Hand-over after the visit to the bath maker.

They build baths with the overflow channel inside the floor. They want one fitting for them: a bath waste whose plug shuts at one push and opens at the next, on a low trap with an outlet that can be aimed. They need 50,000 a year.

**Given by bath and pipework**
- The hole is 52 mm, in a recess 75 mm across. The floor there is 40 to 50 mm thick.
- The channel opens into the hole all round, 8 to 25 mm below the top face. It must drain with the plug shut.
- There are 85 mm from the bath's underside at the hole down to the building's floor. From 75 mm off the hole's centre, the underside lies 25 mm higher.
- The drain pipe is 40 mm outside and may leave anywhere within a half circle.
- Waste and trap join by G1 1/2, since they also sell each apart.

**Targets**
- 40 l/min with 300 mm of water in the bath.
- The plug holds 400 mm of water and needs no more than 40 N to push.
- A 100 kg bather may stand on it.
- Water up to 95 °C; joints tight at 0.1 bar.
- EN 274 asks for a 50 mm water seal. They want it if the height allows. If not, 30 mm is their minimum, and they will sell without the standard.
- The plug comes out from above without tools, to clear hair, and the bath's seals stay undisturbed.
- No more than 800 g, and a works cost of 12 dollars.

**Our side**
We are a sanitary fittings maker with machining, press work, plating, polishing, brass stamping, die casting, plastics and rubber moulding, wire forming, plastics welding and assembly. Tube, fasteners, standard seals and electrical parts come from the usual suppliers. Our moulds pull straight or with slides; we have no unscrewing cores.

## Design

**What the brief means in numbers**

- Water on the shut plug: 400 mm is 3.9 kPa. On a lip 44.6 mm across (1,560 mm²) that is 6 N.
- Bather: 100 kg is about 1,000 N, straight down on the plug.
- Flow: 40 l/min through 720 mm² runs at 0.93 m/s, a velocity head of 44 mm. The 300 mm in the bath covers nearly seven of these for bends and edges.
- Pressure: 0.1 bar on a 49 mm joint pushes it apart with 19 N.

**Getting a water seal into 85 mm**

1. *A flat chamber instead of a bent tube.* The roof's lowest point inside is 57.5 mm below the bath. A round 33 mm passage under it, with a 2.5 mm wall, would end at 93 mm. The chamber is about 17 mm high and 50 mm wide, roughly 800 mm², and ends at 77 mm once welded.
2. *38 mm of seal, not 50.* The roof inside is at 20.5 mm and the spill edge at 58.6 mm. Using the last 8 mm below and 2.4 mm above would give about 48 mm: still short of EN 274, with no room for an uneven floor. I keep the clearance.
3. *Two welded shells.* The chamber is about 55 mm wide inside, and a core that size can't leave through a 42 mm neck. The upper shell carries both necks, so no weld crosses an O-ring seat. Each weld rib is 1.6 mm wide and melts 0.5 mm. Grooves beside the ribs take the flash, and a stop land shuts the inner one off from the water.

**Aiming the outlet under a low bath**

4. *A swivel elbow.* A fixed outlet would always point straight away from the waste, and a pipe alongside would need another bend. The collar turns in the trap as well.
5. *A socket set 3.4 mm below the tube.* The nut is 58 mm across. On the tube's own axis it would stand 26 mm above the clamping plane, over the 25 mm allowed. Lowered, it stands 22.6 mm above.
6. *Two snaps with different duties.* The collar carries the trap, so its barb is square and permanent, with 0.55 mm of overlap. The elbow snaps over a bead ramped on both sides, so it can be levered off for cleaning once the trap is lowered. Each O-ring is squeezed from 2 to 1.6 mm, or 20%.
7. *A compression joint for the pipe.* The nut pushes a slip ring, which drives a tapered rubber seal into the socket's mouth. The pipe enters 24 mm, up to a shoulder.

**Clamping a thick floor with a channel in it**

8. *One tall threaded body.* A long central screw would clamp the bath more cheaply, but the plug's mechanism needs the middle. The 49 mm shank passes the hole, and the 68 mm flange sits in the recess. Two 30 x 14 mm windows lie 9 to 23 mm below the bath's top face and under the plug's seat, so the overflow bypasses the plug.
9. *A deep collar thread.* The waste can go 16 mm further in than for the thickest floor, down to a shoulder in the collar. That clamps 37 to 52 mm.

**A plug that latches and carries a person**

10. *A heart track with a wire hook.* A rotating ratchet, as in a pen, needs teeth inside a 13 mm bore. This track is milled on the outside of the plunger. Each leg is 0.25 mm deeper than the last, so the hook can't run back; a spring band round the housing presses its tip onto the track's floor. The plug lifts 8 mm and has 2 mm of overtravel.
11. *The spring.* With 1 mm wire, a 10 mm mean diameter and eight coils, the rate is 75,000 / (8 x 10³ x 8) = 1.2 N/mm. That gives about 9 N open, 18 N latched and 21 N pushed home. Latched, it has three times the water's 6 N.
12. *A long guide.* Open, 35 mm of the plunger is in its bore. A push 28 mm off centre jams only if friction exceeds 35 / (2 x 28) = 0.6.
13. *A 3 mm dowel through the housing.* It stops the plunger at the top and keeps it from turning while the cap is screwed on.
14. *The bather's load bypasses the latch.* After 10 mm the cap's boss lands on the housing, which stands on a web with three spokes, 3 mm wide and 10 mm deep. Each takes 333 N over 10.8 mm: 333 x 10.8 / 50 = 72 MPa. That suits brass; polypropylene would yield. Off centre, the cap's rim meets the flange after about 0.6 mm.

**Where the money and the weight go**

15. Brass is kept to the waste body, the cap, and the housing and plunger between them. A brass trap would weigh about nine times as much as a polypropylene one and break the 800 g. The cap is hollowed underneath, which saves about 25 g.

**Making**

- *Shells, PP:* injection moulded with straight draw; two slides form the outlet's bead.
- *Collar and nut, PP:* moulded, then threaded on the lathe, since we have no unscrewing cores. Each thread ends in a 3.5 mm relief.
- *Elbow, PP:* parted through both axes, so the halves form its thread. The snap groove is milled afterwards.
- *Slip ring, PP:* moulded, gated on a flat.
- *Waste body and cap, brass CW617N:* hot stamped, turned, polished, chromed. The windows are milled in one set-up.
- *Housing and plunger, brass C360:* turned from bar and milled; the housing is nickel plated.
- *Spring, hook and band clip, stainless 301:* coiled, wire formed and stamped.
- *Upper, plug and pipe seals, EPDM:* compression moulded. The flat lower seal is die cut from sheet.
- *Bought:* O-rings 42 x 2 and 46 x 2, and an ISO 2338 dowel 3 x 20.

**Assembly**

1. Hot-plate weld the shells down to their stop.
2. Grease the O-rings, snap in the collar, snap on the elbow, and test with air.
3. Add pipe seal, slip ring and nut.
4. Put spring and plunger into the greased housing, then hook and band clip, and press in the dowel. Cycle the latch.
5. Stretch the upper seal onto the body and screw the cartridge into its web.
6. Stretch the plug seal onto the cap and screw the cap on.
7. Lay the lower seal in the collar and screw in the waste. On site, the bath goes between the two seals.

**Check against the brief**

- Hole and recess: met, 49 mm shank and 68 mm flange.
- Floor of 40 to 50 mm: met, 37 to 52 mm. Thinner floors can't be clamped.
- Overflow with the plug shut: met, the windows are below the seat.
- Height below: met, 77 mm. Height beside the hole: met, 22.6 mm.
- 40 mm pipe: met, socket bore 41 to 41.4 mm.
- Half circle: met. Turned 90° either way, the nut stays about 98 mm from the waste's axis, outside the 75 mm.
- G1 1/2: met, 47.8 mm thread at 2.309 mm pitch on the waste, its match in the collar.
- 40 l/min: to be tested; the narrowest place is about 720 mm², at the web beside the cartridge.
- Holding 400 mm of water: the spring's 18 N keeps the hook in its notch against the water's 6 N, which presses toward release; tightness to be tested.
- Push of 40 N: estimated at 26 to 32 N, to be tested.
- Bather: to be tested, above all off centre; with the load central the spokes see 72 MPa. At 28 mm off centre, web and studs carry up to another 28 Nm until the rim lands. That stress must be worked out first, and the spokes and studs thickened if the brass would yield.
- 95 °C and 0.1 bar: to be tested.
- Water seal: 38 mm. It meets the 30 mm minimum and misses EN 274's 50 mm, so it can't be sold to that standard.
- Cleaning: met for the plug, which unscrews by hand while the waste body stays clamped on the bath's seals. Baring the web takes a 15 mm socket. Clearing hair by hand, 60 mm down a 12 mm gap, is unproven; if it fails, the cartridge needs a finger grip. The chamber opens only under the bath, with pipe and elbow off. The elbow must rise 8.6 mm and has 7.5 mm, so the waste must be loosened first, which disturbs the seals; avoiding that takes a cleaning plug in the tub.
- Mass: met, 670 g.
- 12 dollars at 50,000 a year: not costed; lathe and milling time must be worked out before release. The plastic trap, the die-cut seal and brass only where needed serve it; cutting threads after moulding works against it.

One more point is open: the collar's snap is permanent, so its O-ring can't be renewed. The bath maker must be asked whether replacing the whole trap will do.

design.py (build123d, millimetres) builds the pieces and their assembly, and ends with product, the parts list, where each made piece names the folder of its shop programs. Its other words: bodies: what moves as one, the first standing still; joins: how the copies of a body hold; joints: a tree, each at 0 in the pose drawn; holds_by: the pair that keeps a setting, or hand, or load; stops: copies that meet at the end of a range; followers: pushed along until they touch; springs: their two ends; order: each copy with the way it comes from, and how far; show: about six seconds of the product at work; stands: false if it is held, hung or bolted down; mounted: what a wall, door or bench holds; comes_out: pulls right out; pushed: stays until it is moved on; bends: pressed aside as the other moves; part_of: the larger machine; yearly: how many are made in a year; spec: the ratings, loads, sizes and flows of such a product; lead: screwed in along its way.

FILE: design.py
"""Click-clack bath waste on a low-profile trap with a swivel outlet."""
from functools import cache
from math import asin, cos, degrees, pi, radians, sin, sqrt, tan

from build123d import *

G_R, G_MINOR_R, G_PITCH = 47.8 / 2, 44.85 / 2, 2.309  # ISO 228 G1 1/2: waste in collar, nut on elbow
G_FLANK, G_ROOT = 55 / 2, 0.385  # its flank angle, and its width at the root
FEMALE_R, RIDGE_R, RIDGE_DRAFT = G_R + 0.2, 45 / 2, 0.22  # its inside thread at full depth, in a drafted bore of 45 to 45.44
RUN_OUT = 3.5  # the inside threads are cut after moulding, up to a relief, for want of unscrewing cores
PIPE_R = 20  # DN40 drain pipe
WALL, DRAFT, PLAY = 2.5, 1, 0.2  # of the mouldings

# Trap: the inlet's axis is at x = 0, the floor of the tub at z = 0
SPAN = 112.5  # inlet to swivel
COLLAR_Z, ELBOW_Z = 47, 50  # mouths of the two sockets
RIM_INLET_R, RIM_OUTLET_R, RIM_SIDE_R = 28, 29.5, 320
RIM_LIP, RIM_DROP, RIM_ROUND = 1.6, 3, 2.3  # the lip locates the tub and covers the weld
WELD_OUT, WELD_IN, MELT = 2.7, 4.3, 0.5  # the sides of each shell's weld rib, in from the rim, and what the hot plate melts off it
TRAP_IN, TRAP_H = 5.3, 1.2  # a flash trap on each side of the ribs: the lip shuts the outer one, a stop land the inner
STOP, TUB_FLANGE = -2 * MELT, -2 * MELT - RIM_DROP  # drawn with the ribs touching; the weld then lifts the tub to its stop
SEAM_Z, SEAM_FLAT, SEAM_RISE, SEAM_BEND = 8.2, 64, 28, 40  # level in the middle, climbing toward both necks
TUB_INLET_R, TUB_OUTLET_R, TUB_SIDE_R, TUB_FLARE, TUB_ROUND = 19, 20, 280, 8, 7

# Swivels, from the mouths of collar and elbow; each O-ring lies between two steps, where no catch passes it
CORD, GLAND, GLAND_W = 2, 1.6, 2.8
INLET_R, INLET_GLAND_Z = 22.6, -3  # the collar's spigot goes down into the trap, so the waste has the collar's whole depth
LEDGE_R, LEDGE_T, BARB, BARB_L, SPIGOT_BORE_R = 20.4, 2, 0.55, 2.5, 18.4  # its square barb snaps under a ledge, beyond the O-ring
LEDGE_Z = INLET_GLAND_Z - GLAND_W - LEDGE_T
HEEL_Z, CATCH_Z = LEDGE_Z + LEDGE_T + PLAY, LEDGE_Z - 0.1
OUTLET_R, OUTLET_GLAND_Z, NECK_H, NECK_WALL = 24.6, 5, 8.6, 2  # the elbow stands over a neck with the O-ring on its tip
CATCH_R, CATCH_H, SNAP_R, SNAP_W = 25.3, 1.1, 26, 2.5  # the elbow's lip, and the groove behind it, which is milled after moulding
BEAD = [(CATCH_R, CATCH_H), (SNAP_R, 1.9), (SNAP_R, 2.5), (OUTLET_R, OUTLET_GLAND_Z)]  # less the play; its back is ramped, so the elbow levers off for cleaning

# Roof, from neck to neck: crown (x, z), widest point (x, z), half width, depth behind that, fullness, wall
INLET_TOP, OUTLET_TOP = 24.8, 26.2
ROOF = [
    (INLET_TOP, COLLAR_Z - PLAY, 0, COLLAR_Z - PLAY, INLET_TOP, INLET_TOP, 2, 3.8),
    (25.2, 39.5, 0, 35.5, 25.2, 25.6, 2, 3.4),
    (27, 32.5, 0, 24, 25.8, 27.4, 2, 3.4),
    (31, 27, 3, 12, 26.6, 32, 2.1, WALL),
    (37.5, 24, 19, 5, 28.2, 32, 2.5, WALL),
    (46, 23, 38, 3.5, 29.7, 30, 3, WALL),
    (55.5, 23, 55.5, 3.5, 30.3, 30, 3.2, WALL),
    (65, 23, 73, 3.5, 30.1, 30, 3, WALL),
    (73, 24, 92, 5, 29, 33, 2.5, WALL),
    (79.5, 27.5, 109, 12, 28, 33.5, 2.1, WALL),
    (83.5, 33.5, SPAN, 24.5, 27.3, 29, 2, 3.4),
    (85.3, 41.5, SPAN, 37, 26.75, 27.2, 2, 3.4),
    (SPAN - OUTLET_TOP, ELBOW_Z - PLAY, SPAN, ELBOW_Z - PLAY, OUTLET_TOP, OUTLET_TOP, 2, 3.8),
]

# Collar, from its mouth up
COLLAR_H, COLLAR_R, COLLAR_BAND_R, COLLAR_BAND_Z = 30, 26.1, 26.8, 14
COLLAR_FLANGE_R, COLLAR_FLANGE_T, COLLAR_RECESS = 35.5, 3.2, 1
COLLAR_FLOOR = COLLAR_H - COLLAR_RECESS
COLLAR_STOP, COLLAR_RELIEF_Z, COLLAR_TURNS = 2, 2.2, 12  # the thread runs down to a shoulder that stops the waste
RIBS, COLLAR_TURN = 6, 51
COLLAR_RIB = [(0.3, 26.5, 1.1), (4, 27.3, 1.4), (11, 27.8, 1.65), (19, 28.1, 1.8), (28, 28.5, 1.95)]  # z, crest, half width
LOWER_SEAL_R, LOWER_SEAL_T = 33.5, 2  # both bath seals are squeezed only once a bath lies between them

# Elbow, from the mouth of its bell; the outlet points along +x
BELL_R, BELL_Z = 28, 4
FOOT_R, FOOT_H = 28.4, 3.2
TUBE_R, TUBE_Z, BLEND = 20.2, 25, 3
TUBE_BORE_R, BELL_BORE_R, BELL_WALL = 16.6, 23.6, 2.7
LEG_X, BEND_R = -7.5, 13  # the tube bends down into the far side of the bell
SOCKET_DROP = 3.4  # as far as a straight core allows
SOCKET_X, SOCKET_CONE, SOCKET_ROUND = 31, 9, 16  # the tube swells to the socket
SOCKET_R, PIPE_STOP, SOCKET_END, SOCKET_TURNS, MOUTH_R = 20.5, 42, 66, 6, 21.4
ELBOW_TURN = -5

# Nut and pipe seal, along the outlet
NUT_L, NUT_R, NUT_BAND_R, NUT_BAND_L, NUT_TAPER, NUT_ROUND, NUT_TURN = 22, 26.8, 29, 5, 0.8, 3, 51
NUT_RIB = [(2, 28.9, 1.9), (10, 28.6, 1.8), (15, 27.7, 1.5), (19.5, 25.8, 1)]  # flush with the band, fading into the nose
NUT_LIP, NUT_HOLE_R, NUT_MOUTH, NUT_THREAD_L, NUT_TURNS = 2.5, 20.6, 3, 14.5, 7
WEDGE_L, WEDGE_NOSE, WEDGE_TIP, WEDGE_R, WEDGE_SLOPE, WEDGE_SQUEEZE, SLIP_T = 7.5, 4, 0.55, 22.3, 0.25, 0.5, 1.5
GATE_FLAT = WEDGE_R - 0.5  # the slip ring is gated on a flat, so the stub clears the nut's bore
WEDGE_X = SOCKET_END - WEDGE_NOSE - WEDGE_SQUEEZE
NUT_X = WEDGE_X + WEDGE_L + SLIP_T + NUT_LIP - NUT_L

# Waste body, from its lower end
BODY_Z, BODY_H = 65, 70
FLANGE_R, FLANGE_T, FLANGE_EDGE, CROWN_R = 34, 2.7, 1.9, 28
SHANK_R, SHANK_Z, SHANK_BEVEL = 24.5, 33.5, 1  # passes the 52 hole of a bath
THREAD_H, RELIEF_R, THREAD_LEAD = 29.5, 22.3, 1.6
BORE_R, SEAT_R, SEAT_H = 20.5, 24, 2
WEB_T, HUB_R, PORT_R, SPOKES, SPOKE_W, WEB_ROUND = 10, 7.5, 18.3, 3, 3, 2.5
WINDOW_W, WINDOW_H, WINDOW_Z, WINDOW_ROUND, BODY_TURN = 30, 14, 49, 5.5, 8  # overflow ports
UPPER_SEAL_R, UPPER_SEAL_T, UPPER_STEP_R, UPPER_STEP_H, UPPER_STRETCH = 31, 2, 25.9, 3, 0.5

# Cap, from the plane of its rim
CAP_Z, CAP_R, CAP_EDGE, CAP_H = 145.5, 34, 1.2, 6.8
BOSS_R, BOSS_H = 10, 9
HOLLOW = [(11.6, 0), (11.8, 2.4), (28, 0.8), (29, 0)]  # forged into the underside
GROOVE_R, GROOVE_Z, GROOVE_W = 7.5, -4.5, 3
LIP_R, LIP_Z, LIP_T, LIP_ROOT, PLUG_SQUEEZE = 22.3, -5, 1.2, 2.4, 0.45  # latched, the seat bends the lip up by 1.3

# Click cartridge, from the top of the hub; the hook lies toward its own -y; guide and track run in silicone grease
STROKE, LIFT = 10, 8
HUB_Z = BODY_Z + WEB_T
HOUSING_R, HOUSING_H, FLOOR, FLAT, GRIP_H = 8.5, CAP_Z - BOSS_H - STROKE - HUB_Z, 5, 7.5, 6
GUIDE_D, CHAMBER_D, CHAMBER_H, VENT_D, VENT_Z = 13, 12.7, 1, 2, FLOOR + 1.5
STUD_D, STUD_PITCH, STUD_L, STEM_L, STEM_HOLE = 8, 1.25, WEB_T, 8.5, 12.9  # M8 at both ends
SPRING_D, SPRING_WIRE, SPRING_COILS, SPRING_FREE, SPRING_L = 11, 1, 8, 30, 22.5  # about 9 N open, 18 latched, 21 pushed home
PLUNGER_R, PLUNGER_Z, POCKET_D = 12.92 / 2, FLOOR + STROKE + 1.5, 11.3  # its skirt reaches down round the spring: 35 of guide when open
PLUNGER_L, POCKET_L = CAP_Z - BOSS_H - HUB_Z - PLUNGER_Z, FLOOR + SPRING_L - PLUNGER_Z
PIN_D, PIN_L, PIN_Z, PIN_HOLE = 3, 20, 31.5, 2.98  # ISO 2338 dowel through both walls: the up-stop, and the key against turning
KEYWAY_W, KEYWAY_L = PIN_D + 0.1, STROKE + PIN_D + 0.5
KEYWAY_Z = PIN_Z - PLUNGER_Z + (KEYWAY_L - PIN_D) / 2
PIVOT_Z, TIP_Z, WIRE, WIRE_BEND, PIVOT_LEG, HOOK_GAP = 2.8, 30, 1, 1.5, 5, 0.8  # the gap over its flat lets the hook follow the steps down
PIVOT_D, PIVOT_SINK, SLOT_L, SLOT_W, SLOT_Z = 1.1, 2, 6.8, 3.2, TIP_Z - 0.5
BAND_R, BAND_T, BAND_W, BAND_Z, BAND_WRAP, BAND_LEG = 8.75, 0.2, 12, 23, 290, 0.8  # presses the hook's tip with 1 to 3 N
BAND_SHIFT = 0.4  # the hook lifts it off the barrel
BAND_SLOT_L, BAND_SLOT_W = 5, 3.4  # slots for the dowel, which keeps it in place and leaves it free to follow the hook down the steps
BAND_SLOTS = [BAND_WRAP / 2 + side * (90 + degrees(asin(BAND_SHIFT / BAND_R))) for side in (-1, 1)]
TRACK_W, TRACK_FLOOR, TRACK_STEP, LANE = 1.2, 4.4, 0.25, 2.2
HOOK_Y, HOOK_L = -FLAT - HOOK_GAP - WIRE / 2, TIP_Z - PIVOT_Z
TIP_LEG, PIVOT_DEPTH = -HOOK_Y - TRACK_FLOOR - 0.1, PIVOT_LEG + HOOK_Y + FLAT
# The heart as (across, travel), each leg a step deeper than the last, so the hook can't run back; the ramps that the push drives rise at 50 degrees
LATCH, NOTCH, RELEASE, RAMP_FOOT, RAMP_TOP = (-1.6, 9.3), (0, LIFT + 0.1), (0.25, 9), (LANE, 7), (LANE, 3.3)
TRACK = [
    [RAMP_TOP, (LANE, 2.8), (0, 0), (0, -0.5), (0, 2), (-LANE, 5), (-LANE, 8.6), LATCH],  # home, and up on the first push
    [(-1, 8.85), (-1, STROKE + 0.4), (-1, STROKE), LATCH, NOTCH],  # over the first lobe
    [(-0.2, 8.25), NOTCH, (0, 8.7), RELEASE],  # shut, and up on the second push
    [(1.4, 7.85), (1.4, STROKE + 0.4), RELEASE, RAMP_FOOT],  # over the second lobe; the floor then climbs back to the first leg
]

UP = (Align.CENTER, Align.CENTER, Align.MIN)
FAR = 200


def slope(angle):
    return tan(radians(angle))


def turned(profile, rounds=()):
    """Revolves (r, z) corners about z; rounds: (corner's number, radius)."""
    with BuildPart() as solid:
        with BuildSketch(Plane.XZ) as section:
            Polygon(*profile, align=None)
            for k, radius in rounds:
                fillet(section.vertices().sort_by_distance(profile[k])[0], radius)
        revolve(axis=Axis.Z)
    return solid.part


def ring(inner, outer, height):
    with BuildPart() as solid:
        with BuildSketch():
            Circle(outer)
            Circle(inner, mode=Mode.SUBTRACT)
        extrude(amount=height)
    return solid.part


def helix(half, z, turns):
    """Single turns of a right-hand G1 1/2 thread that starts on +x at height z; half: (r, z) corners of the upper flank."""
    with BuildPart() as turn:
        with BuildSketch(Plane.XZ):
            Polygon(*half, *[(r, -h) for r, h in half[::-1] if h], align=None)
        sweep(path=Edge.make_helix(G_PITCH, G_PITCH, G_R), is_frenet=True)
    return [Pos(0, 0, z + k * G_PITCH) * turn.part for k in range(turns)]


def thread_groove(root, past):
    """The upper flank of a groove, from its root to a radius past the crests."""
    return [(root, G_ROOT / 2), (past, G_ROOT / 2 + abs(past - root) * slope(G_FLANK))]


MALE_GROOVE, FEMALE_GROOVE = thread_groove(G_MINOR_R, G_R + PLAY), thread_groove(FEMALE_R, RIDGE_R - 0.1)


def threaded(blank, relief_z, first, turns):
    """Cuts a relief upward from relief_z, and an inside thread whose groove starts at height first."""
    with BuildPart() as piece:
        add(blank)
        with Locations((0, 0, relief_z)):
            Cylinder(FEMALE_R + 0.1, RUN_OUT, align=UP, mode=Mode.SUBTRACT)
        for turn in helix(FEMALE_GROOVE, first, turns):
            add(turn, mode=Mode.SUBTRACT)
    return piece.part


# ---- Trap

def oval(inlet_r, outlet_r, side_r, inset, draft, height, base=Plane.XY):
    """A drafted prism on two end arcs and two long arcs tangent to them."""
    a, b = side_r - inlet_r, side_r - outlet_r
    x = (a * a - b * b + SPAN * SPAN) / (2 * SPAN)
    centre = Vector(x, -sqrt(a * a - x * x))
    left, right = (centre + (Vector(end, 0) - centre).normalized() * (side_r - inset) for end in (0, SPAN))
    with BuildPart() as prism:
        with BuildSketch(base):
            with BuildLine():
                RadiusArc((left.X, -left.Y), (right.X, -right.Y), inset - side_r)
                ThreePointArc((right.X, -right.Y), (SPAN + outlet_r - inset, 0), right)
                RadiusArc(right, left, inset - side_r)
                ThreePointArc(left, (inset - inlet_r, 0), (left.X, -left.Y))
            make_face()
        extrude(amount=height, taper=draft)
    return prism.part


def rim(inset=0):
    return oval(RIM_INLET_R, RIM_OUTLET_R, RIM_SIDE_R, inset, DRAFT, COLLAR_Z)


def under_seam(lift=0):
    """All that lies below the seam of the shells, raised by lift."""
    z, left, right = SEAM_Z + lift, (SPAN - SEAM_FLAT) / 2, (SPAN + SEAM_FLAT) / 2
    high = z + FAR * slope(SEAM_RISE)
    with BuildPart() as below:
        with BuildSketch(Plane.XZ) as side:
            Polygon((left - FAR, -FAR), (right + FAR, -FAR), (right + FAR, high), (right, z), (left, z), (left - FAR, high), align=None)
            fillet(side.vertices().group_by(Axis.Y)[1], SEAM_BEND)
        extrude(amount=FAR, both=True)
    return below.part


def arch(high, half, full):
    """Half an oval; full: 2 is an ellipse, 3 has a flat crown."""
    ways = [(sin(k * pi / 12), -cos(k * pi / 12)) for k in range(13)]
    points = [Vector(high * u, half * v) / (abs(u) ** full + abs(v) ** full) ** (1 / full) for u, v in ways]
    step = high * pi / 12
    return Edge.make_spline(points, [(step, 0), (-step, 0)], parameters=list(range(13)), scale=False)


def roof(inside):
    """The flattened U that leads from neck to neck; only what lies above the seam is used."""
    between = [[u + (v - u) * t for u, v in zip(a, b)] for a, b in zip(ROOF, ROOF[1:]) for t in (0.25, 0.75)]
    sections = []
    for crown_x, crown_z, x, z, half, back, full, wall in [ROOF[0], *between, ROOF[-1]]:
        way, less = Vector(crown_x - x, 0, crown_z - z), wall * inside
        plane = Plane((x, 0, z), way, way.cross(Vector(0, 1, 0)))
        sections.append(Wire([plane * arch(way.length - less, half - less, full), plane * arch(less - back, less - half, 2)]))
    return Solid.make_loft(sections)


def seam_band(outer, inner, low, high):
    """A band along the seam, between two distances in from the rim and two heights over the seam."""
    return ((rim(outer) - rim(inner)) & under_seam(high)) - under_seam(low)


@cache
def upper_outside():
    seat = OUTLET_R - GLAND
    with BuildPart() as outside:
        add(rim() & under_seam(WALL))
        fillet([e for e in outside.edges() if e.center().Z > SEAM_Z and e.geom_type != GeomType.LINE], RIM_ROUND)
        add(roof(False))
        add(under_seam(-RIM_DROP), mode=Mode.SUBTRACT)
        with Locations((SPAN, 0, ELBOW_Z)):  # neck: snap groove, bead, shoulder, seat of the O-ring
            add(turned([(0, -1), (CATCH_R - PLAY, -1), *((r - PLAY, z) for r, z in BEAD), (seat, OUTLET_GLAND_Z),
                        (seat - 0.03, NECK_H - 0.6), (seat - 0.4, NECK_H), (0, NECK_H)]))
    return outside.part


def inlet_socket():
    """From the collar's mouth down: lead-in, bore for the O-ring, ledge."""
    floor = LEDGE_Z + LEDGE_T
    return turned([(0, 0), (INLET_R + 0.8, 0), (INLET_R + 0.03, -2.2), (INLET_R - 0.03, floor), (LEDGE_R + 0.3, floor), (LEDGE_R, floor - 0.5),
                   (LEDGE_R, LEDGE_Z), (0, LEDGE_Z)])


@cache
def upper_hollow():
    bore, low = OUTLET_R - GLAND - NECK_WALL, OUTLET_TOP - 3.9
    with BuildPart() as hollow:
        add(rim(RIM_LIP) & under_seam())
        add(seam_band(WELD_OUT, WELD_IN, -MELT, 1), mode=Mode.SUBTRACT)  # weld rib
        add(roof(True))
        with Locations((0, 0, COLLAR_Z + LEDGE_Z)):
            Cylinder(INLET_TOP, -LEDGE_Z, align=UP, mode=Mode.SUBTRACT)
        with Locations((SPAN, 0, ELBOW_Z)):
            add(turned([(0, -1), (low, -1), (low - 0.1, 2), (bore + 0.1, OUTLET_GLAND_Z - 0.5), (bore, NECK_H), (0, NECK_H)]))
    return hollow.part


def make_upper_shell():
    with BuildPart() as shell:
        add(upper_outside())
        add(upper_hollow(), mode=Mode.SUBTRACT)
        add(Pos(0, 0, COLLAR_Z) * inlet_socket(), mode=Mode.SUBTRACT)
    return shell.part


def tub(inset):
    top = Plane((0, 0, COLLAR_Z), x_dir=(1, 0, 0), z_dir=(0, 0, -1))
    with BuildPart() as body:
        add(oval(TUB_INLET_R, TUB_OUTLET_R, TUB_SIDE_R, inset - (COLLAR_Z * slope(TUB_FLARE)), TUB_FLARE, COLLAR_Z - inset, top))
        fillet(body.edges().group_by(Axis.Z)[0], TUB_ROUND - inset)
    return body.part


def make_lower_shell():
    with BuildPart() as shell:
        add(rim(RIM_LIP + PLAY) - under_seam(TUB_FLANGE))  # weld flange
        add(tub(0))
        add(under_seam(STOP), mode=Mode.INTERSECT)
        add(tub(WALL), mode=Mode.SUBTRACT)
        add(seam_band(0, TRAP_IN, STOP - TRAP_H, 0), mode=Mode.SUBTRACT)
        add(seam_band(WELD_OUT, WELD_IN, STOP - TRAP_H, -MELT))  # weld rib
    return shell.part


def rib(rows):
    """A rounded grip rib through rows of z, crest and half width."""
    with BuildPart() as bar:
        for z, crest, half in rows:
            with BuildSketch(Plane.XY.offset(z)), Locations((crest - half - 0.5, 0)):
                SlotCenterToCenter(1, 2 * half)
        loft()
    return bar.part


def collar_moulding():
    under, land, seat, stem = COLLAR_H - COLLAR_FLANGE_T, INLET_R - PLAY, INLET_R - GLAND, LEDGE_R - PLAY
    with BuildPart() as collar:
        add(turned([(COLLAR_FLANGE_R, under), (COLLAR_FLANGE_R - 0.1, COLLAR_H), (LOWER_SEAL_R + 0.3, COLLAR_H),
                    (LOWER_SEAL_R + PLAY, COLLAR_FLOOR), (0, COLLAR_FLOOR), (0, 0), (COLLAR_R, 0), (COLLAR_R + 0.15, COLLAR_BAND_Z - 1.2),
                    (COLLAR_BAND_R, COLLAR_BAND_Z), (COLLAR_BAND_R + 0.2, under)], [(1, 1.2), (7, 1.5), (8, 1.5), (9, 1)]))
        with PolarLocations(0, RIBS):
            add(rib(COLLAR_RIB))
        add(turned([(0, 0), (land, 0), (land - 0.03, INLET_GLAND_Z), (seat + 0.03, INLET_GLAND_Z), (seat, HEEL_Z), (stem, HEEL_Z), (stem, CATCH_Z),
                    (LEDGE_R + BARB, CATCH_Z), (LEDGE_R + BARB, CATCH_Z - 0.4), (stem - 0.1, CATCH_Z - BARB_L), (0, CATCH_Z - BARB_L)]))  # spigot
        add(turned([(0, CATCH_Z - BARB_L), (SPIGOT_BORE_R + 0.1, CATCH_Z - BARB_L), (SPIGOT_BORE_R, INLET_GLAND_Z), (BORE_R - 0.5, 0),
                    (BORE_R - 0.4, COLLAR_STOP), (RIDGE_R, COLLAR_STOP), (RIDGE_R + RIDGE_DRAFT, COLLAR_FLOOR - 1.2), (FEMALE_R + 0.1, COLLAR_FLOOR),
                    (0, COLLAR_FLOOR)]), mode=Mode.SUBTRACT)
    return collar.part


COLLAR_THREAD_Z = BODY_Z - COLLAR_Z + G_PITCH * ((COLLAR_TURN - BODY_TURN) / 360 - 6.5)  # in step with the waste's thread


def make_collar():
    return threaded(collar_moulding(), COLLAR_RELIEF_Z, COLLAR_THREAD_Z, COLLAR_TURNS)


OUTLET = Plane((0, 0, TUBE_Z - SOCKET_DROP), x_dir=(0, 1, 0), z_dir=(1, 0, 0))


def bend(r):
    """The tube's turn from upright to level, on a leg that stands in the bell."""
    x, z = LEG_X + BEND_R, TUBE_Z - BEND_R
    with BuildPart() as turn:
        with BuildSketch(Plane.XY.offset(z)), Locations((LEG_X, 0)):
            Circle(r)
        extrude(amount=BELL_Z - z)
        with BuildSketch(Plane.XY.offset(z)):
            with Locations((LEG_X, 0)):
                Circle(r)
            split(bisect_by=Plane.YZ.offset(x), keep=Keep.BOTTOM)
        revolve(axis=Axis((x, 0, z), (0, 1, 0)), revolution_arc=90)
    return turn.part


def bell(foot):
    """A dome on the (r, z) corners of its foot."""
    r = (Vector(foot[-1]) - Vector(0, BELL_Z)).length
    with BuildPart() as dome:
        with BuildSketch(Plane.XZ):
            with BuildLine():
                Polyline((0, BELL_Z + r), (0, 0), *foot)
                RadiusArc(foot[-1], (0, BELL_Z + r), -r)
            make_face()
        revolve(axis=Axis.Z)
    return dome.part


SOCKET_THREAD_X = SOCKET_END - (SOCKET_TURNS - 0.5) * G_PITCH

@cache
def elbow_outside():
    with BuildPart() as outside:
        add(bend(TUBE_R))
        with BuildSketch(Plane.YZ.offset(LEG_X + BEND_R)), Locations((0, TUBE_Z)):
            Circle(TUBE_R)
        extrude(amount=SOCKET_X + 2 * SOCKET_CONE - LEG_X - BEND_R)
        add(bell([(FOOT_R - 0.8, 0), (FOOT_R, 0.8), (FOOT_R, FOOT_H - 0.6), (BELL_R, FOOT_H), (BELL_R, BELL_Z)]))
        add(OUTLET * turned([(0, SOCKET_X), (15, SOCKET_X), (G_R, SOCKET_X + SOCKET_CONE), (G_R, SOCKET_END - 1),
                             (G_R - 1, SOCKET_END), (0, SOCKET_END)], [(2, SOCKET_ROUND)]))
        fillet(outside.edges().filter_by(GeomType.BSPLINE), BLEND)
        for turn in helix(MALE_GROOVE, SOCKET_THREAD_X, SOCKET_TURNS):
            add(OUTLET * turn, mode=Mode.SUBTRACT)
    return outside.part


def bell_core():
    step, dome = OUTLET_GLAND_Z + GLAND_W - PLAY, BELL_Z + sqrt((BELL_R - BELL_WALL) ** 2 - BELL_BORE_R ** 2)
    with BuildPart() as core:
        add(bell([(SNAP_R - 0.1, 0), (CATCH_R, CATCH_H - 0.3), (CATCH_R - 0.03, CATCH_H + SNAP_W + PLAY), (OUTLET_R, OUTLET_GLAND_Z),  # lip, lead-in
                  (OUTLET_R - 0.03, step), (BELL_BORE_R + 0.1, NECK_H + PLAY), (BELL_BORE_R, dome)]))
        add(bend(TUBE_BORE_R - 0.1) & Solid.make_cone(BELL_BORE_R, BELL_BORE_R - 0.8, 2 * TUBE_Z))
    return core.part


def outlet_core():
    with BuildPart() as core:
        with Locations(Plane((0, 0, TUBE_Z), z_dir=(1, 0, 0))):
            Cone(TUBE_BORE_R, TUBE_BORE_R + 0.45, PIPE_STOP + 1, align=UP)
        add(OUTLET * turned([(0, PIPE_STOP - 7), (12, PIPE_STOP - 7), (SOCKET_R, PIPE_STOP), (SOCKET_R + 0.2, SOCKET_END - (MOUTH_R - SOCKET_R - 0.2) / WEDGE_SLOPE),
                             (MOUTH_R, SOCKET_END), (0, SOCKET_END)]))
    return core.part


def make_elbow():
    with BuildPart() as elbow:
        add(elbow_outside())
        add(bell_core(), mode=Mode.SUBTRACT)
        add(outlet_core(), mode=Mode.SUBTRACT)
        with Locations((0, 0, CATCH_H)):
            Cylinder(SNAP_R, SNAP_W, align=UP, mode=Mode.SUBTRACT)
    return elbow.part


def nut_moulding():
    lip = NUT_L - NUT_LIP
    with BuildPart() as nut:
        add(turned([(0, 0), (NUT_BAND_R, 0), (NUT_BAND_R - 0.1, NUT_BAND_L), (NUT_R, NUT_BAND_L + 2), (NUT_R - NUT_TAPER, NUT_L), (0, NUT_L)],
                   [(2, 3), (3, 1.5), (4, NUT_ROUND)]))
        with PolarLocations(0, RIBS):
            add(rib(NUT_RIB))
        add(turned([(0, 0), (FEMALE_R + 0.9, 0), (FEMALE_R + 0.5, NUT_MOUTH), (RIDGE_R + RIDGE_DRAFT, NUT_MOUTH + 2), (RIDGE_R, lip),
                    (NUT_HOLE_R + 0.05, lip), (NUT_HOLE_R, NUT_L), (0, NUT_L)]), mode=Mode.SUBTRACT)
    return nut.part


NUT_THREAD_Z = SOCKET_THREAD_X - NUT_X + G_PITCH * (NUT_TURN / 360 - 1.5)  # in step with the elbow's thread


def make_nut():
    return threaded(nut_moulding(), NUT_THREAD_L, NUT_THREAD_Z, NUT_TURNS)


def make_pipe_seal():
    """Its nose wedges between socket and pipe; its shoulder is squeezed on the socket's end."""
    tip = PIPE_R + WEDGE_TIP
    return turned([(PIPE_R, 0), (tip, 0), (tip + WEDGE_NOSE * WEDGE_SLOPE, WEDGE_NOSE), (WEDGE_R, WEDGE_NOSE), (WEDGE_R, WEDGE_L), (PIPE_R, WEDGE_L)])


def make_slip_ring():
    with BuildPart() as slip_ring:
        add(ring(PIPE_R + 2 * PLAY, WEDGE_R, SLIP_T))
        split(bisect_by=Plane.YZ.offset(GATE_FLAT), keep=Keep.BOTTOM)
    return slip_ring.part


# ---- Waste

def web_ports():
    with BuildSketch() as ports:
        Circle(PORT_R)
        Circle(HUB_R, mode=Mode.SUBTRACT)
        with PolarLocations(BORE_R / 2, SPOKES, start_angle=90):
            Rectangle(BORE_R, SPOKE_W, mode=Mode.SUBTRACT)
        fillet(ports.vertices(), WEB_ROUND)
    return ports.sketch


def make_waste_body():
    under = BODY_H - FLANGE_T
    with BuildPart() as body:
        add(turned([(0, 0), (G_R - THREAD_LEAD, 0), (G_R, THREAD_LEAD), (G_R, THREAD_H), (RELIEF_R, THREAD_H), (RELIEF_R, SHANK_Z), (G_R, SHANK_Z),
                    (SHANK_R, SHANK_Z + SHANK_BEVEL), (SHANK_R, under), (FLANGE_R, under), (FLANGE_R, under + FLANGE_EDGE),
                    (CROWN_R, BODY_H), (SEAT_R, BODY_H), (BORE_R, BODY_H - SEAT_H), (BORE_R, WEB_T), (0, WEB_T)],
                   [(8, 0.4), (9, 0.4), (10, 0.8), (12, 1), (14, 0.4)]))
        for turn in helix(MALE_GROOVE, -G_PITCH, round(THREAD_H / G_PITCH) + 2):
            add(turn, mode=Mode.SUBTRACT)
        extrude(web_ports(), amount=WEB_T, mode=Mode.SUBTRACT)
        Cylinder(STUD_D / 2, WEB_T, align=UP, mode=Mode.SUBTRACT)  # M8
        with BuildSketch(Plane.XZ), Locations((0, WINDOW_Z)):
            RectangleRounded(WINDOW_W, WINDOW_H, WINDOW_ROUND)
        extrude(amount=FLANGE_R, both=True, mode=Mode.SUBTRACT)
    return body.part


def make_upper_seal():
    """From the underside of the flange; the step centres the waste in the bath's hole."""
    low = -UPPER_SEAL_T - UPPER_STEP_H
    return turned([(SHANK_R - UPPER_STRETCH, low), (UPPER_STEP_R - 0.3, low), (UPPER_STEP_R, -UPPER_SEAL_T), (UPPER_SEAL_R, -UPPER_SEAL_T),
                   (UPPER_SEAL_R, 0), (SHANK_R - UPPER_STRETCH, 0)], [(2, 0.5)])


def make_lower_seal():
    return ring(G_R, LOWER_SEAL_R, LOWER_SEAL_T)


DOME_R = (CAP_R ** 2 + (CAP_H - CAP_EDGE) ** 2) / (2 * (CAP_H - CAP_EDGE))


def make_cap():
    tap_r = (STUD_D - STUD_PITCH) / 2
    with BuildPart() as cap:
        with BuildSketch(Plane.XZ) as section:
            with BuildLine():
                Polyline((0, CAP_H), (0, -BOSS_H), (BOSS_R - 1, -BOSS_H), (BOSS_R, 1 - BOSS_H), (BOSS_R, GROOVE_Z), (GROOVE_R, GROOVE_Z),
                         (GROOVE_R, GROOVE_Z + GROOVE_W), (BOSS_R, GROOVE_Z + GROOVE_W), (BOSS_R, 0), *HOLLOW, (CAP_R, 0), (CAP_R, CAP_EDGE))
                RadiusArc((CAP_R, CAP_EDGE), (0, CAP_H), -DOME_R)
            make_face()
            fillet(section.vertices().sort_by_distance(HOLLOW[1])[0], 2)
            fillet(section.vertices().sort_by_distance((BOSS_R, 0))[0], 0.4)
            fillet(section.vertices().group_by(Axis.X)[-1], 0.4)
        revolve(axis=Axis.Z)
        end, tapped = STEM_HOLE - BOSS_H, STEM_L + 2 * STUD_PITCH - BOSS_H
        add(turned([(0, -BOSS_H), (STUD_D / 2, -BOSS_H), (STUD_D / 2, tapped), (tap_r, tapped), (tap_r, end),
                    (0, end + tap_r * slope(20))]), mode=Mode.SUBTRACT)  # M8
    return cap.part


def make_plug_seal():
    """Its hub is stretched into the cap's groove and squeezed between the flanks; the lip is thin, to keep the push light."""
    bore, low, top = GROOVE_R - PLUG_SQUEEZE, GROOVE_Z - PLUG_SQUEEZE, GROOVE_Z + GROOVE_W + PLUG_SQUEEZE
    return turned([(bore, low), (BOSS_R + 1, low), (LIP_R - 0.4, LIP_Z), (LIP_R, LIP_Z + 0.8), (LIP_R, LIP_Z + LIP_T),
                   (BOSS_R + 2, low + LIP_ROOT), (BOSS_R, top), (bore, top)])


def stud(length):
    """An M8 stud along +z, with a relief at its shoulder and a chamfered tip."""
    r, lead = STUD_D / 2, 0.7 * STUD_PITCH
    return turned([(0, 0), (r - lead, 0), (r - lead, 2), (r, 2), (r, length - lead), (r - lead, length), (0, length)])


def make_housing():
    with BuildPart() as housing:
        Cylinder(HOUSING_R, HOUSING_H, align=UP)
        chamfer(housing.edges().filter_by(GeomType.CIRCLE), 0.3)
        add(Rot(180, 0, 0) * stud(STUD_L))
        with Locations((0, 0, HOUSING_H)):
            Hole(CHAMBER_D / 2, HOUSING_H - FLOOR)
            Hole(GUIDE_D / 2, HOUSING_H - FLOOR - CHAMBER_H)
        split(bisect_by=Plane.XZ.offset(FLAT), keep=Keep.BOTTOM)  # the hook's flat
        with BuildSketch(Plane.XY.offset(HOUSING_H)):  # for a 15 mm deep socket
            Circle(HOUSING_R + 1)
            RegularPolygon(FLAT, 6, major_radius=False, mode=Mode.SUBTRACT)
        extrude(amount=-GRIP_H, mode=Mode.SUBTRACT)
        with BuildSketch(Plane.XZ), Locations((0, SLOT_Z)):
            SlotOverall(SLOT_L, SLOT_W)
        extrude(amount=HOUSING_R, mode=Mode.SUBTRACT)
        with Locations(Plane.XZ.offset(FLAT)), Locations((0, PIVOT_Z)):
            CounterSinkHole(PIVOT_D / 2, PIVOT_SINK / 2, PIVOT_DEPTH, 90)
        with BuildSketch(Plane.YZ):
            with Locations((0, PIN_Z)):
                Circle(PIN_HOLE / 2)
            with Locations((0, VENT_Z)):
                Circle(VENT_D / 2)
        extrude(amount=HOUSING_R, both=True, mode=Mode.SUBTRACT)
    return housing.part


def track_leg(points, width=TRACK_W):
    with BuildSketch() as leg:
        for a, b in zip(points, points[1:]):
            SlotCenterPoint((Vector(a) + Vector(b)) / 2, b, width)
    return leg.sketch


def make_plunger():
    start, deepest = TIP_Z - PLUNGER_Z, TRACK_FLOOR - (len(TRACK) - 1) * TRACK_STEP
    foot, top = (start + v - 0.5 for _, v in (RAMP_FOOT, RAMP_TOP))
    with BuildPart() as plunger:
        Cylinder(PLUNGER_R, PLUNGER_L, align=UP)
        chamfer(plunger.edges().filter_by(GeomType.CIRCLE), 0.3)
        add(Pos(0, 0, PLUNGER_L) * stud(STEM_L))
        Cylinder(POCKET_D / 2, POCKET_L, align=UP, mode=Mode.SUBTRACT)
        for k, points in enumerate(TRACK):
            with BuildSketch(Plane.XZ.offset(TRACK_FLOOR - k * TRACK_STEP)), Locations((0, start)):
                add(track_leg(points))
            extrude(amount=PLUNGER_R, mode=Mode.SUBTRACT)
        with BuildSketch(Plane.YZ.offset(LANE)):  # return lane
            Polygon((-PLUNGER_R, top), (-TRACK_FLOOR, top), (-deepest, foot), (-deepest, foot + 0.5), (-PLUNGER_R, foot + 0.5), align=None)
        extrude(amount=TRACK_W / 2, both=True, mode=Mode.SUBTRACT)
        with BuildSketch(Plane.YZ), Locations((0, KEYWAY_Z)):  # for the guide pin
            SlotOverall(KEYWAY_L, KEYWAY_W, rotation=90)
        extrude(amount=PLUNGER_R, both=True, mode=Mode.SUBTRACT)
    return plunger.part


def make_hook():
    with BuildPart() as hook:
        with BuildLine(Plane.YZ):
            FilletPolyline((PIVOT_LEG, 0), (0, 0), (0, HOOK_L), (TIP_LEG, HOOK_L), radius=WIRE_BEND)
        with BuildSketch(Plane.XZ.offset(-PIVOT_LEG)):
            Circle(WIRE / 2)
        sweep()
    return hook.part


def make_band_clip():
    """Drawn 0.15 into the hook, whose tip it keeps on the floor of the track."""
    with BuildPart() as clip:
        with BuildSketch(Plane.XZ), Locations((BAND_R, 0)):
            Rectangle(BAND_T, BAND_W, align=Align.MIN)
        revolve(axis=Axis.Z, revolution_arc=BAND_WRAP)
        extrude(clip.faces().sort_by(SortBy.AREA)[:2], amount=BAND_LEG)
        for angle in BAND_SLOTS:
            with BuildSketch(Plane.YZ.rotated((0, 0, angle))), Locations((0, PIN_Z - BAND_Z)):
                SlotOverall(BAND_SLOT_L, BAND_SLOT_W)
            extrude(amount=2 * BAND_R, mode=Mode.SUBTRACT)
    return clip.part


def make_spring():
    return ring(SPRING_D / 2 - SPRING_WIRE, SPRING_D / 2, SPRING_L)


def make_guide_pin():
    with BuildPart() as pin:
        Cylinder(PIN_D / 2, PIN_L, align=UP)
        chamfer(pin.edges().filter_by(GeomType.CIRCLE), 0.3)
    return pin.part


def make_o_ring(socket_r):
    with BuildPart() as o_ring:
        Torus(socket_r - GLAND + CORD / 2, CORD / 2)
    return o_ring.part


if __name__ == "__main__":
    collar = Pos(0, 0, COLLAR_Z) * Rot(0, 0, COLLAR_TURN)
    swivel = Pos(SPAN, 0, ELBOW_Z) * Rot(0, 0, ELBOW_TURN)
    outlet = swivel * OUTLET.location
    waste = Pos(0, 0, BODY_Z) * Rot(0, 0, BODY_TURN)
    click = Pos(0, 0, HUB_Z) * Rot(0, 0, 180)
    assembly = Compound(children=[
        Pos(0, 0, 0) * make_lower_shell(),  # Lower shell-1
        Pos(0, 0, 0) * make_upper_shell(),  # Upper shell-1
        Pos(0, 0, COLLAR_Z + INLET_GLAND_Z - GLAND_W / 2) * make_o_ring(INLET_R),  # Inlet O-ring-1
        Pos(SPAN, 0, ELBOW_Z + OUTLET_GLAND_Z + GLAND_W / 2) * make_o_ring(OUTLET_R),  # Outlet O-ring-1
        collar * make_collar(),  # Collar-1
        collar * Pos(0, 0, COLLAR_FLOOR) * make_lower_seal(),  # Lower seal-1
        swivel * make_elbow(),  # Elbow-1
        outlet * Pos(0, 0, WEDGE_X) * make_pipe_seal(),  # Pipe seal-1
        outlet * Pos(0, 0, WEDGE_X + WEDGE_L) * make_slip_ring(),  # Slip ring-1
        outlet * Pos(0, 0, NUT_X) * Rot(0, 0, NUT_TURN) * make_nut(),  # Nut-1
        waste * make_waste_body(),  # Waste body-1
        waste * Pos(0, 0, BODY_H - FLANGE_T) * make_upper_seal(),  # Upper seal-1
        click * make_housing(),  # Housing-1
        click * Pos(0, 0, FLOOR) * make_spring(),  # Spring-1
        click * Pos(0, 0, PLUNGER_Z) * make_plunger(),  # Plunger-1
        click * Pos(-PIN_L / 2, 0, PIN_Z) * Rot(0, 90, 0) * make_guide_pin(),  # Guide pin-1
        click * Pos(0, HOOK_Y, PIVOT_Z) * make_hook(),  # Hook-1
        click * Pos(0, -BAND_SHIFT, BAND_Z) * Rot(0, 0, -90 - BAND_WRAP / 2) * make_band_clip(),  # Band clip-1
        Pos(0, 0, CAP_Z) * make_cap(),  # Cap-1
        Pos(0, 0, CAP_Z) * make_plug_seal(),  # Plug seal-1
    ])


def made(folder, material, finish, **more):
    return {"folder": folder, "material": material, "finish": finish, **more}


def m8(male, z0, z1):
    return [{"male": male, "d": STUD_D, "pitch": STUD_PITCH, "from": [0, 0, z0], "to": [0, 0, z1]}]


WHITE, RUBBER, ABOVE = "white plastic", "black rubber", [0, 0, 1]
WAY_OUT = [cos(radians(ELBOW_TURN)), sin(radians(ELBOW_TURN)), 0]
OUTLET_Z = TUBE_Z - SOCKET_DROP
CLAMP = BODY_Z - COLLAR_Z - COLLAR_STOP  # the waste screws down to the collar's own shoulder, with all its thread used
SWING = degrees(asin((LANE + (TRACK_W - WIRE) / 2) / HOOK_L))


def along_outlet(x):
    return [SPAN + x * WAY_OUT[0], x * WAY_OUT[1], ELBOW_Z + OUTLET_Z]


product = {
    "name": "Click-clack bath waste with low-profile trap",
    "yearly": 50000,
    "pieces": {
        "Lower shell": made("lower_shell", "PP", WHITE),
        "Upper shell": made("upper_shell", "PP", WHITE),
        "Inlet O-ring": {"bought": "ORING 42x2", "material": "rubber EPDM"},
        "Outlet O-ring": {"bought": "ORING 46x2", "material": "rubber EPDM"},
        "Collar": made("collar", "PP", WHITE),
        "Lower seal": made("lower_seal", "rubber EPDM", RUBBER),
        "Elbow": made("elbow", "PP", WHITE),
        "Pipe seal": made("pipe_seal", "rubber EPDM", RUBBER),
        "Slip ring": made("slip_ring", "PP", WHITE),
        "Nut": made("nut", "PP", WHITE),
        "Waste body": made("waste_body", "brass CW617N", "chrome", threads=m8(False, 0, WEB_T)),
        "Upper seal": made("upper_seal", "rubber EPDM", RUBBER),
        "Housing": made("housing", "brass C360", "nickel", threads=m8(True, -STUD_L, 0)),
        "Spring": made("spring", "stainless spring steel 301", "stainless steel"),
        "Plunger": made("plunger", "brass C360", "brass", threads=m8(True, PLUNGER_L, PLUNGER_L + STEM_L)),
        "Guide pin": {"bought": "ISO2338 3x20", "material": "stainless steel 303", "finish": "stainless steel"},
        "Hook": made("hook", "stainless spring steel 301", "stainless steel"),
        "Band clip": made("band_clip", "stainless spring steel 301", "stainless steel", flexible=True),
        "Cap": made("cap", "brass CW617N", "chrome", threads=m8(False, -BOSS_H, STEM_L + 2 * STUD_PITCH - BOSS_H)),
        "Plug seal": made("plug_seal", "rubber EPDM", RUBBER),
    },
    "bodies": {
        "trap": ["Lower shell-1", "Upper shell-1", "Outlet O-ring-1"],
        "collar": ["Collar-1", "Inlet O-ring-1", "Lower seal-1"],
        "waste": ["Waste body-1", "Upper seal-1", "Housing-1", "Guide pin-1", "Band clip-1", "Spring-1"],
        "plug": ["Plunger-1", "Cap-1", "Plug seal-1"],
        "hook": ["Hook-1"],
        "elbow": ["Elbow-1", "Pipe seal-1", "Slip ring-1"],  # seal and slip ring are loose once the nut is off
        "nut": ["Nut-1"],
    },
    "joins": [
        ["Upper shell-1", "Lower shell-1", "weld"],  # hot plate
        ["Guide pin-1", "Housing-1", "press"],
        ["Band clip-1", "Housing-1", "clamp"],
        ["Upper seal-1", "Waste body-1", "press"],  # rubber stretched on by hand
        ["Lower seal-1", "Collar-1", "rests"],
        ["Collar-1", "Upper shell-1", "snap"],  # turns in its snap
        ["Elbow-1", "Upper shell-1", "snap"],  # turns in its snap
    ],

    "joints": [
        {"name": "collar", "type": "hinge", "on": "trap", "moves": "collar", "at": [0, 0, COLLAR_Z], "axis": ABOVE,
         "holds_by": ["Inlet O-ring-1", "Upper shell-1"]},
        {"name": "clamp", "type": "screw", "on": "collar", "moves": "waste", "at": [0, 0, BODY_Z], "axis": ABOVE, "pitch": G_PITCH,
         "range": [-360 * CLAMP / G_PITCH, 1800], "comes_out": True},  # bath floors of 37 to 52, with an overflow channel in them
        {"name": "push", "type": "slide", "on": "waste", "moves": "plug", "at": [0, 0, HUB_Z + TIP_Z], "axis": [0, 0, -1], "range": [0, STROKE]},
        {"name": "hook", "type": "hinge", "on": "waste", "moves": "hook", "at": [0, FLAT, HUB_Z + PIVOT_Z], "axis": [0, 1, 0],
         "range": [-SWING, SWING], "holds_by": ["Band clip-1", "Hook-1"]},
        {"name": "swivel", "type": "hinge", "on": "trap", "moves": "elbow", "at": [SPAN, 0, ELBOW_Z], "axis": ABOVE,
         "holds_by": ["Outlet O-ring-1", "Elbow-1"]},
        {"name": "nut", "type": "screw", "on": "elbow", "moves": "nut", "at": along_outlet(NUT_X), "axis": WAY_OUT, "pitch": G_PITCH,
         "range": [0, 1980], "comes_out": True},  # 0 is done up
    ],
    "stops": [{"joint": "push", "at": 0, "between": ["Plunger-1", "Guide pin-1"]},
              {"joint": "push", "at": STROKE, "between": ["Cap-1", "Housing-1"]}],
    "followers": [{"joint": "hook", "between": ["Hook-1", "Plunger-1"], "pushed": True}],  # it also drops down the steps, and latches the plug at LIFT
    "bends": [["Plug seal-1", "Waste body-1"], ["Band clip-1", "Hook-1"]],
    "springs": [{"copy": "Spring-1", "from": ["waste", [0, 0, HUB_Z + FLOOR]], "to": ["plug", [0, 0, HUB_Z + FLOOR + SPRING_L]]}],
    "order": [
        {"put": ["Lower shell-1"]},
        {"put": ["Upper shell-1"], "from": ABOVE, "travel": 40},
        {"group": "collar", "steps": [{"put": ["Collar-1"]}, {"put": ["Inlet O-ring-1"], "from": [0, 0, -1], "travel": 10}]},
        {"put": ["@collar"], "from": ABOVE, "travel": 15},
        {"put": ["Outlet O-ring-1"], "from": ABOVE, "travel": 10},
        {"put": ["Elbow-1"], "from": ABOVE, "travel": 15},
        {"put": ["Pipe seal-1"], "from": WAY_OUT, "travel": 15},
        {"put": ["Slip ring-1"], "from": WAY_OUT, "travel": 15},
        {"put": ["Nut-1"], "from": WAY_OUT, "travel": 24, "lead": G_PITCH, "at": along_outlet(NUT_X)},
        {"put": ["Lower seal-1"], "from": ABOVE, "travel": 15},
        {"group": "cartridge", "steps": [
            {"put": ["Housing-1"]},
            {"put": ["Spring-1"], "from": ABOVE, "travel": 50},
            {"put": ["Plunger-1"], "from": ABOVE, "travel": 40},
            {"put": ["Hook-1"], "from": [0, 1, 0], "travel": 12},
            {"put": ["Band clip-1"], "from": ABOVE, "travel": 50},
            {"put": ["Guide pin-1"], "from": [1, 0, 0], "travel": 22}]},
        {"group": "stopper", "steps": [{"put": ["Cap-1"]}, {"put": ["Plug seal-1"], "from": [0, 0, -1], "travel": 12}]},
        {"group": "waste", "steps": [
            {"put": ["Waste body-1"]},
            {"put": ["Upper seal-1"], "from": [0, 0, -1], "travel": 75},
            {"put": ["@cartridge"], "from": ABOVE, "travel": 75},  # the last 10 are screwed, with a socket; it comes out for cleaning
            {"put": ["@stopper"], "from": ABOVE, "travel": 15}]},  # screwed on by hand, to come off for cleaning
        {"put": ["@waste"], "from": ABOVE, "travel": 16, "lead": G_PITCH, "at": [0, 0, BODY_Z]},
    ],
    "show": [
        {"move": {"push": STROKE}, "seconds": 0.8}, {"move": {"push": LIFT}, "seconds": 0.8}, {"move": {"push": LIFT}, "seconds": 0.5},
        {"move": {"push": STROKE}, "seconds": 0.8}, {"move": {"push": 6}, "seconds": 1}, {"move": {"push": 0}, "seconds": 0.8},
        {"move": {"swivel": -80}, "seconds": 1}, {"move": {"swivel": 0}, "seconds": 1},
    ],
    "part_of": "bath",
    "stands": False, "mounted": ["Waste body-1"],  # it hangs in the bath's floor
    "spec": {
        "size": [223, 71, 152], "grams": 670,
        "flows": [{"of": "water", "bar": 0.1, "in": [BORE_R + 1, 0, BODY_Z + BODY_H - 0.4], "out": along_outlet(PIPE_STOP + 5),
                   "open": {"push": 0}, "shut": {"push": LIFT}, "bore": 5}],  # the ring gap under the open plug; the water seal is 38 deep
        "loads": [{"in": "Upper shell-1", "bar": 0.1}, {"joint": "push", "newtons": 1000}],  # a bather stands on the cap
    },
}
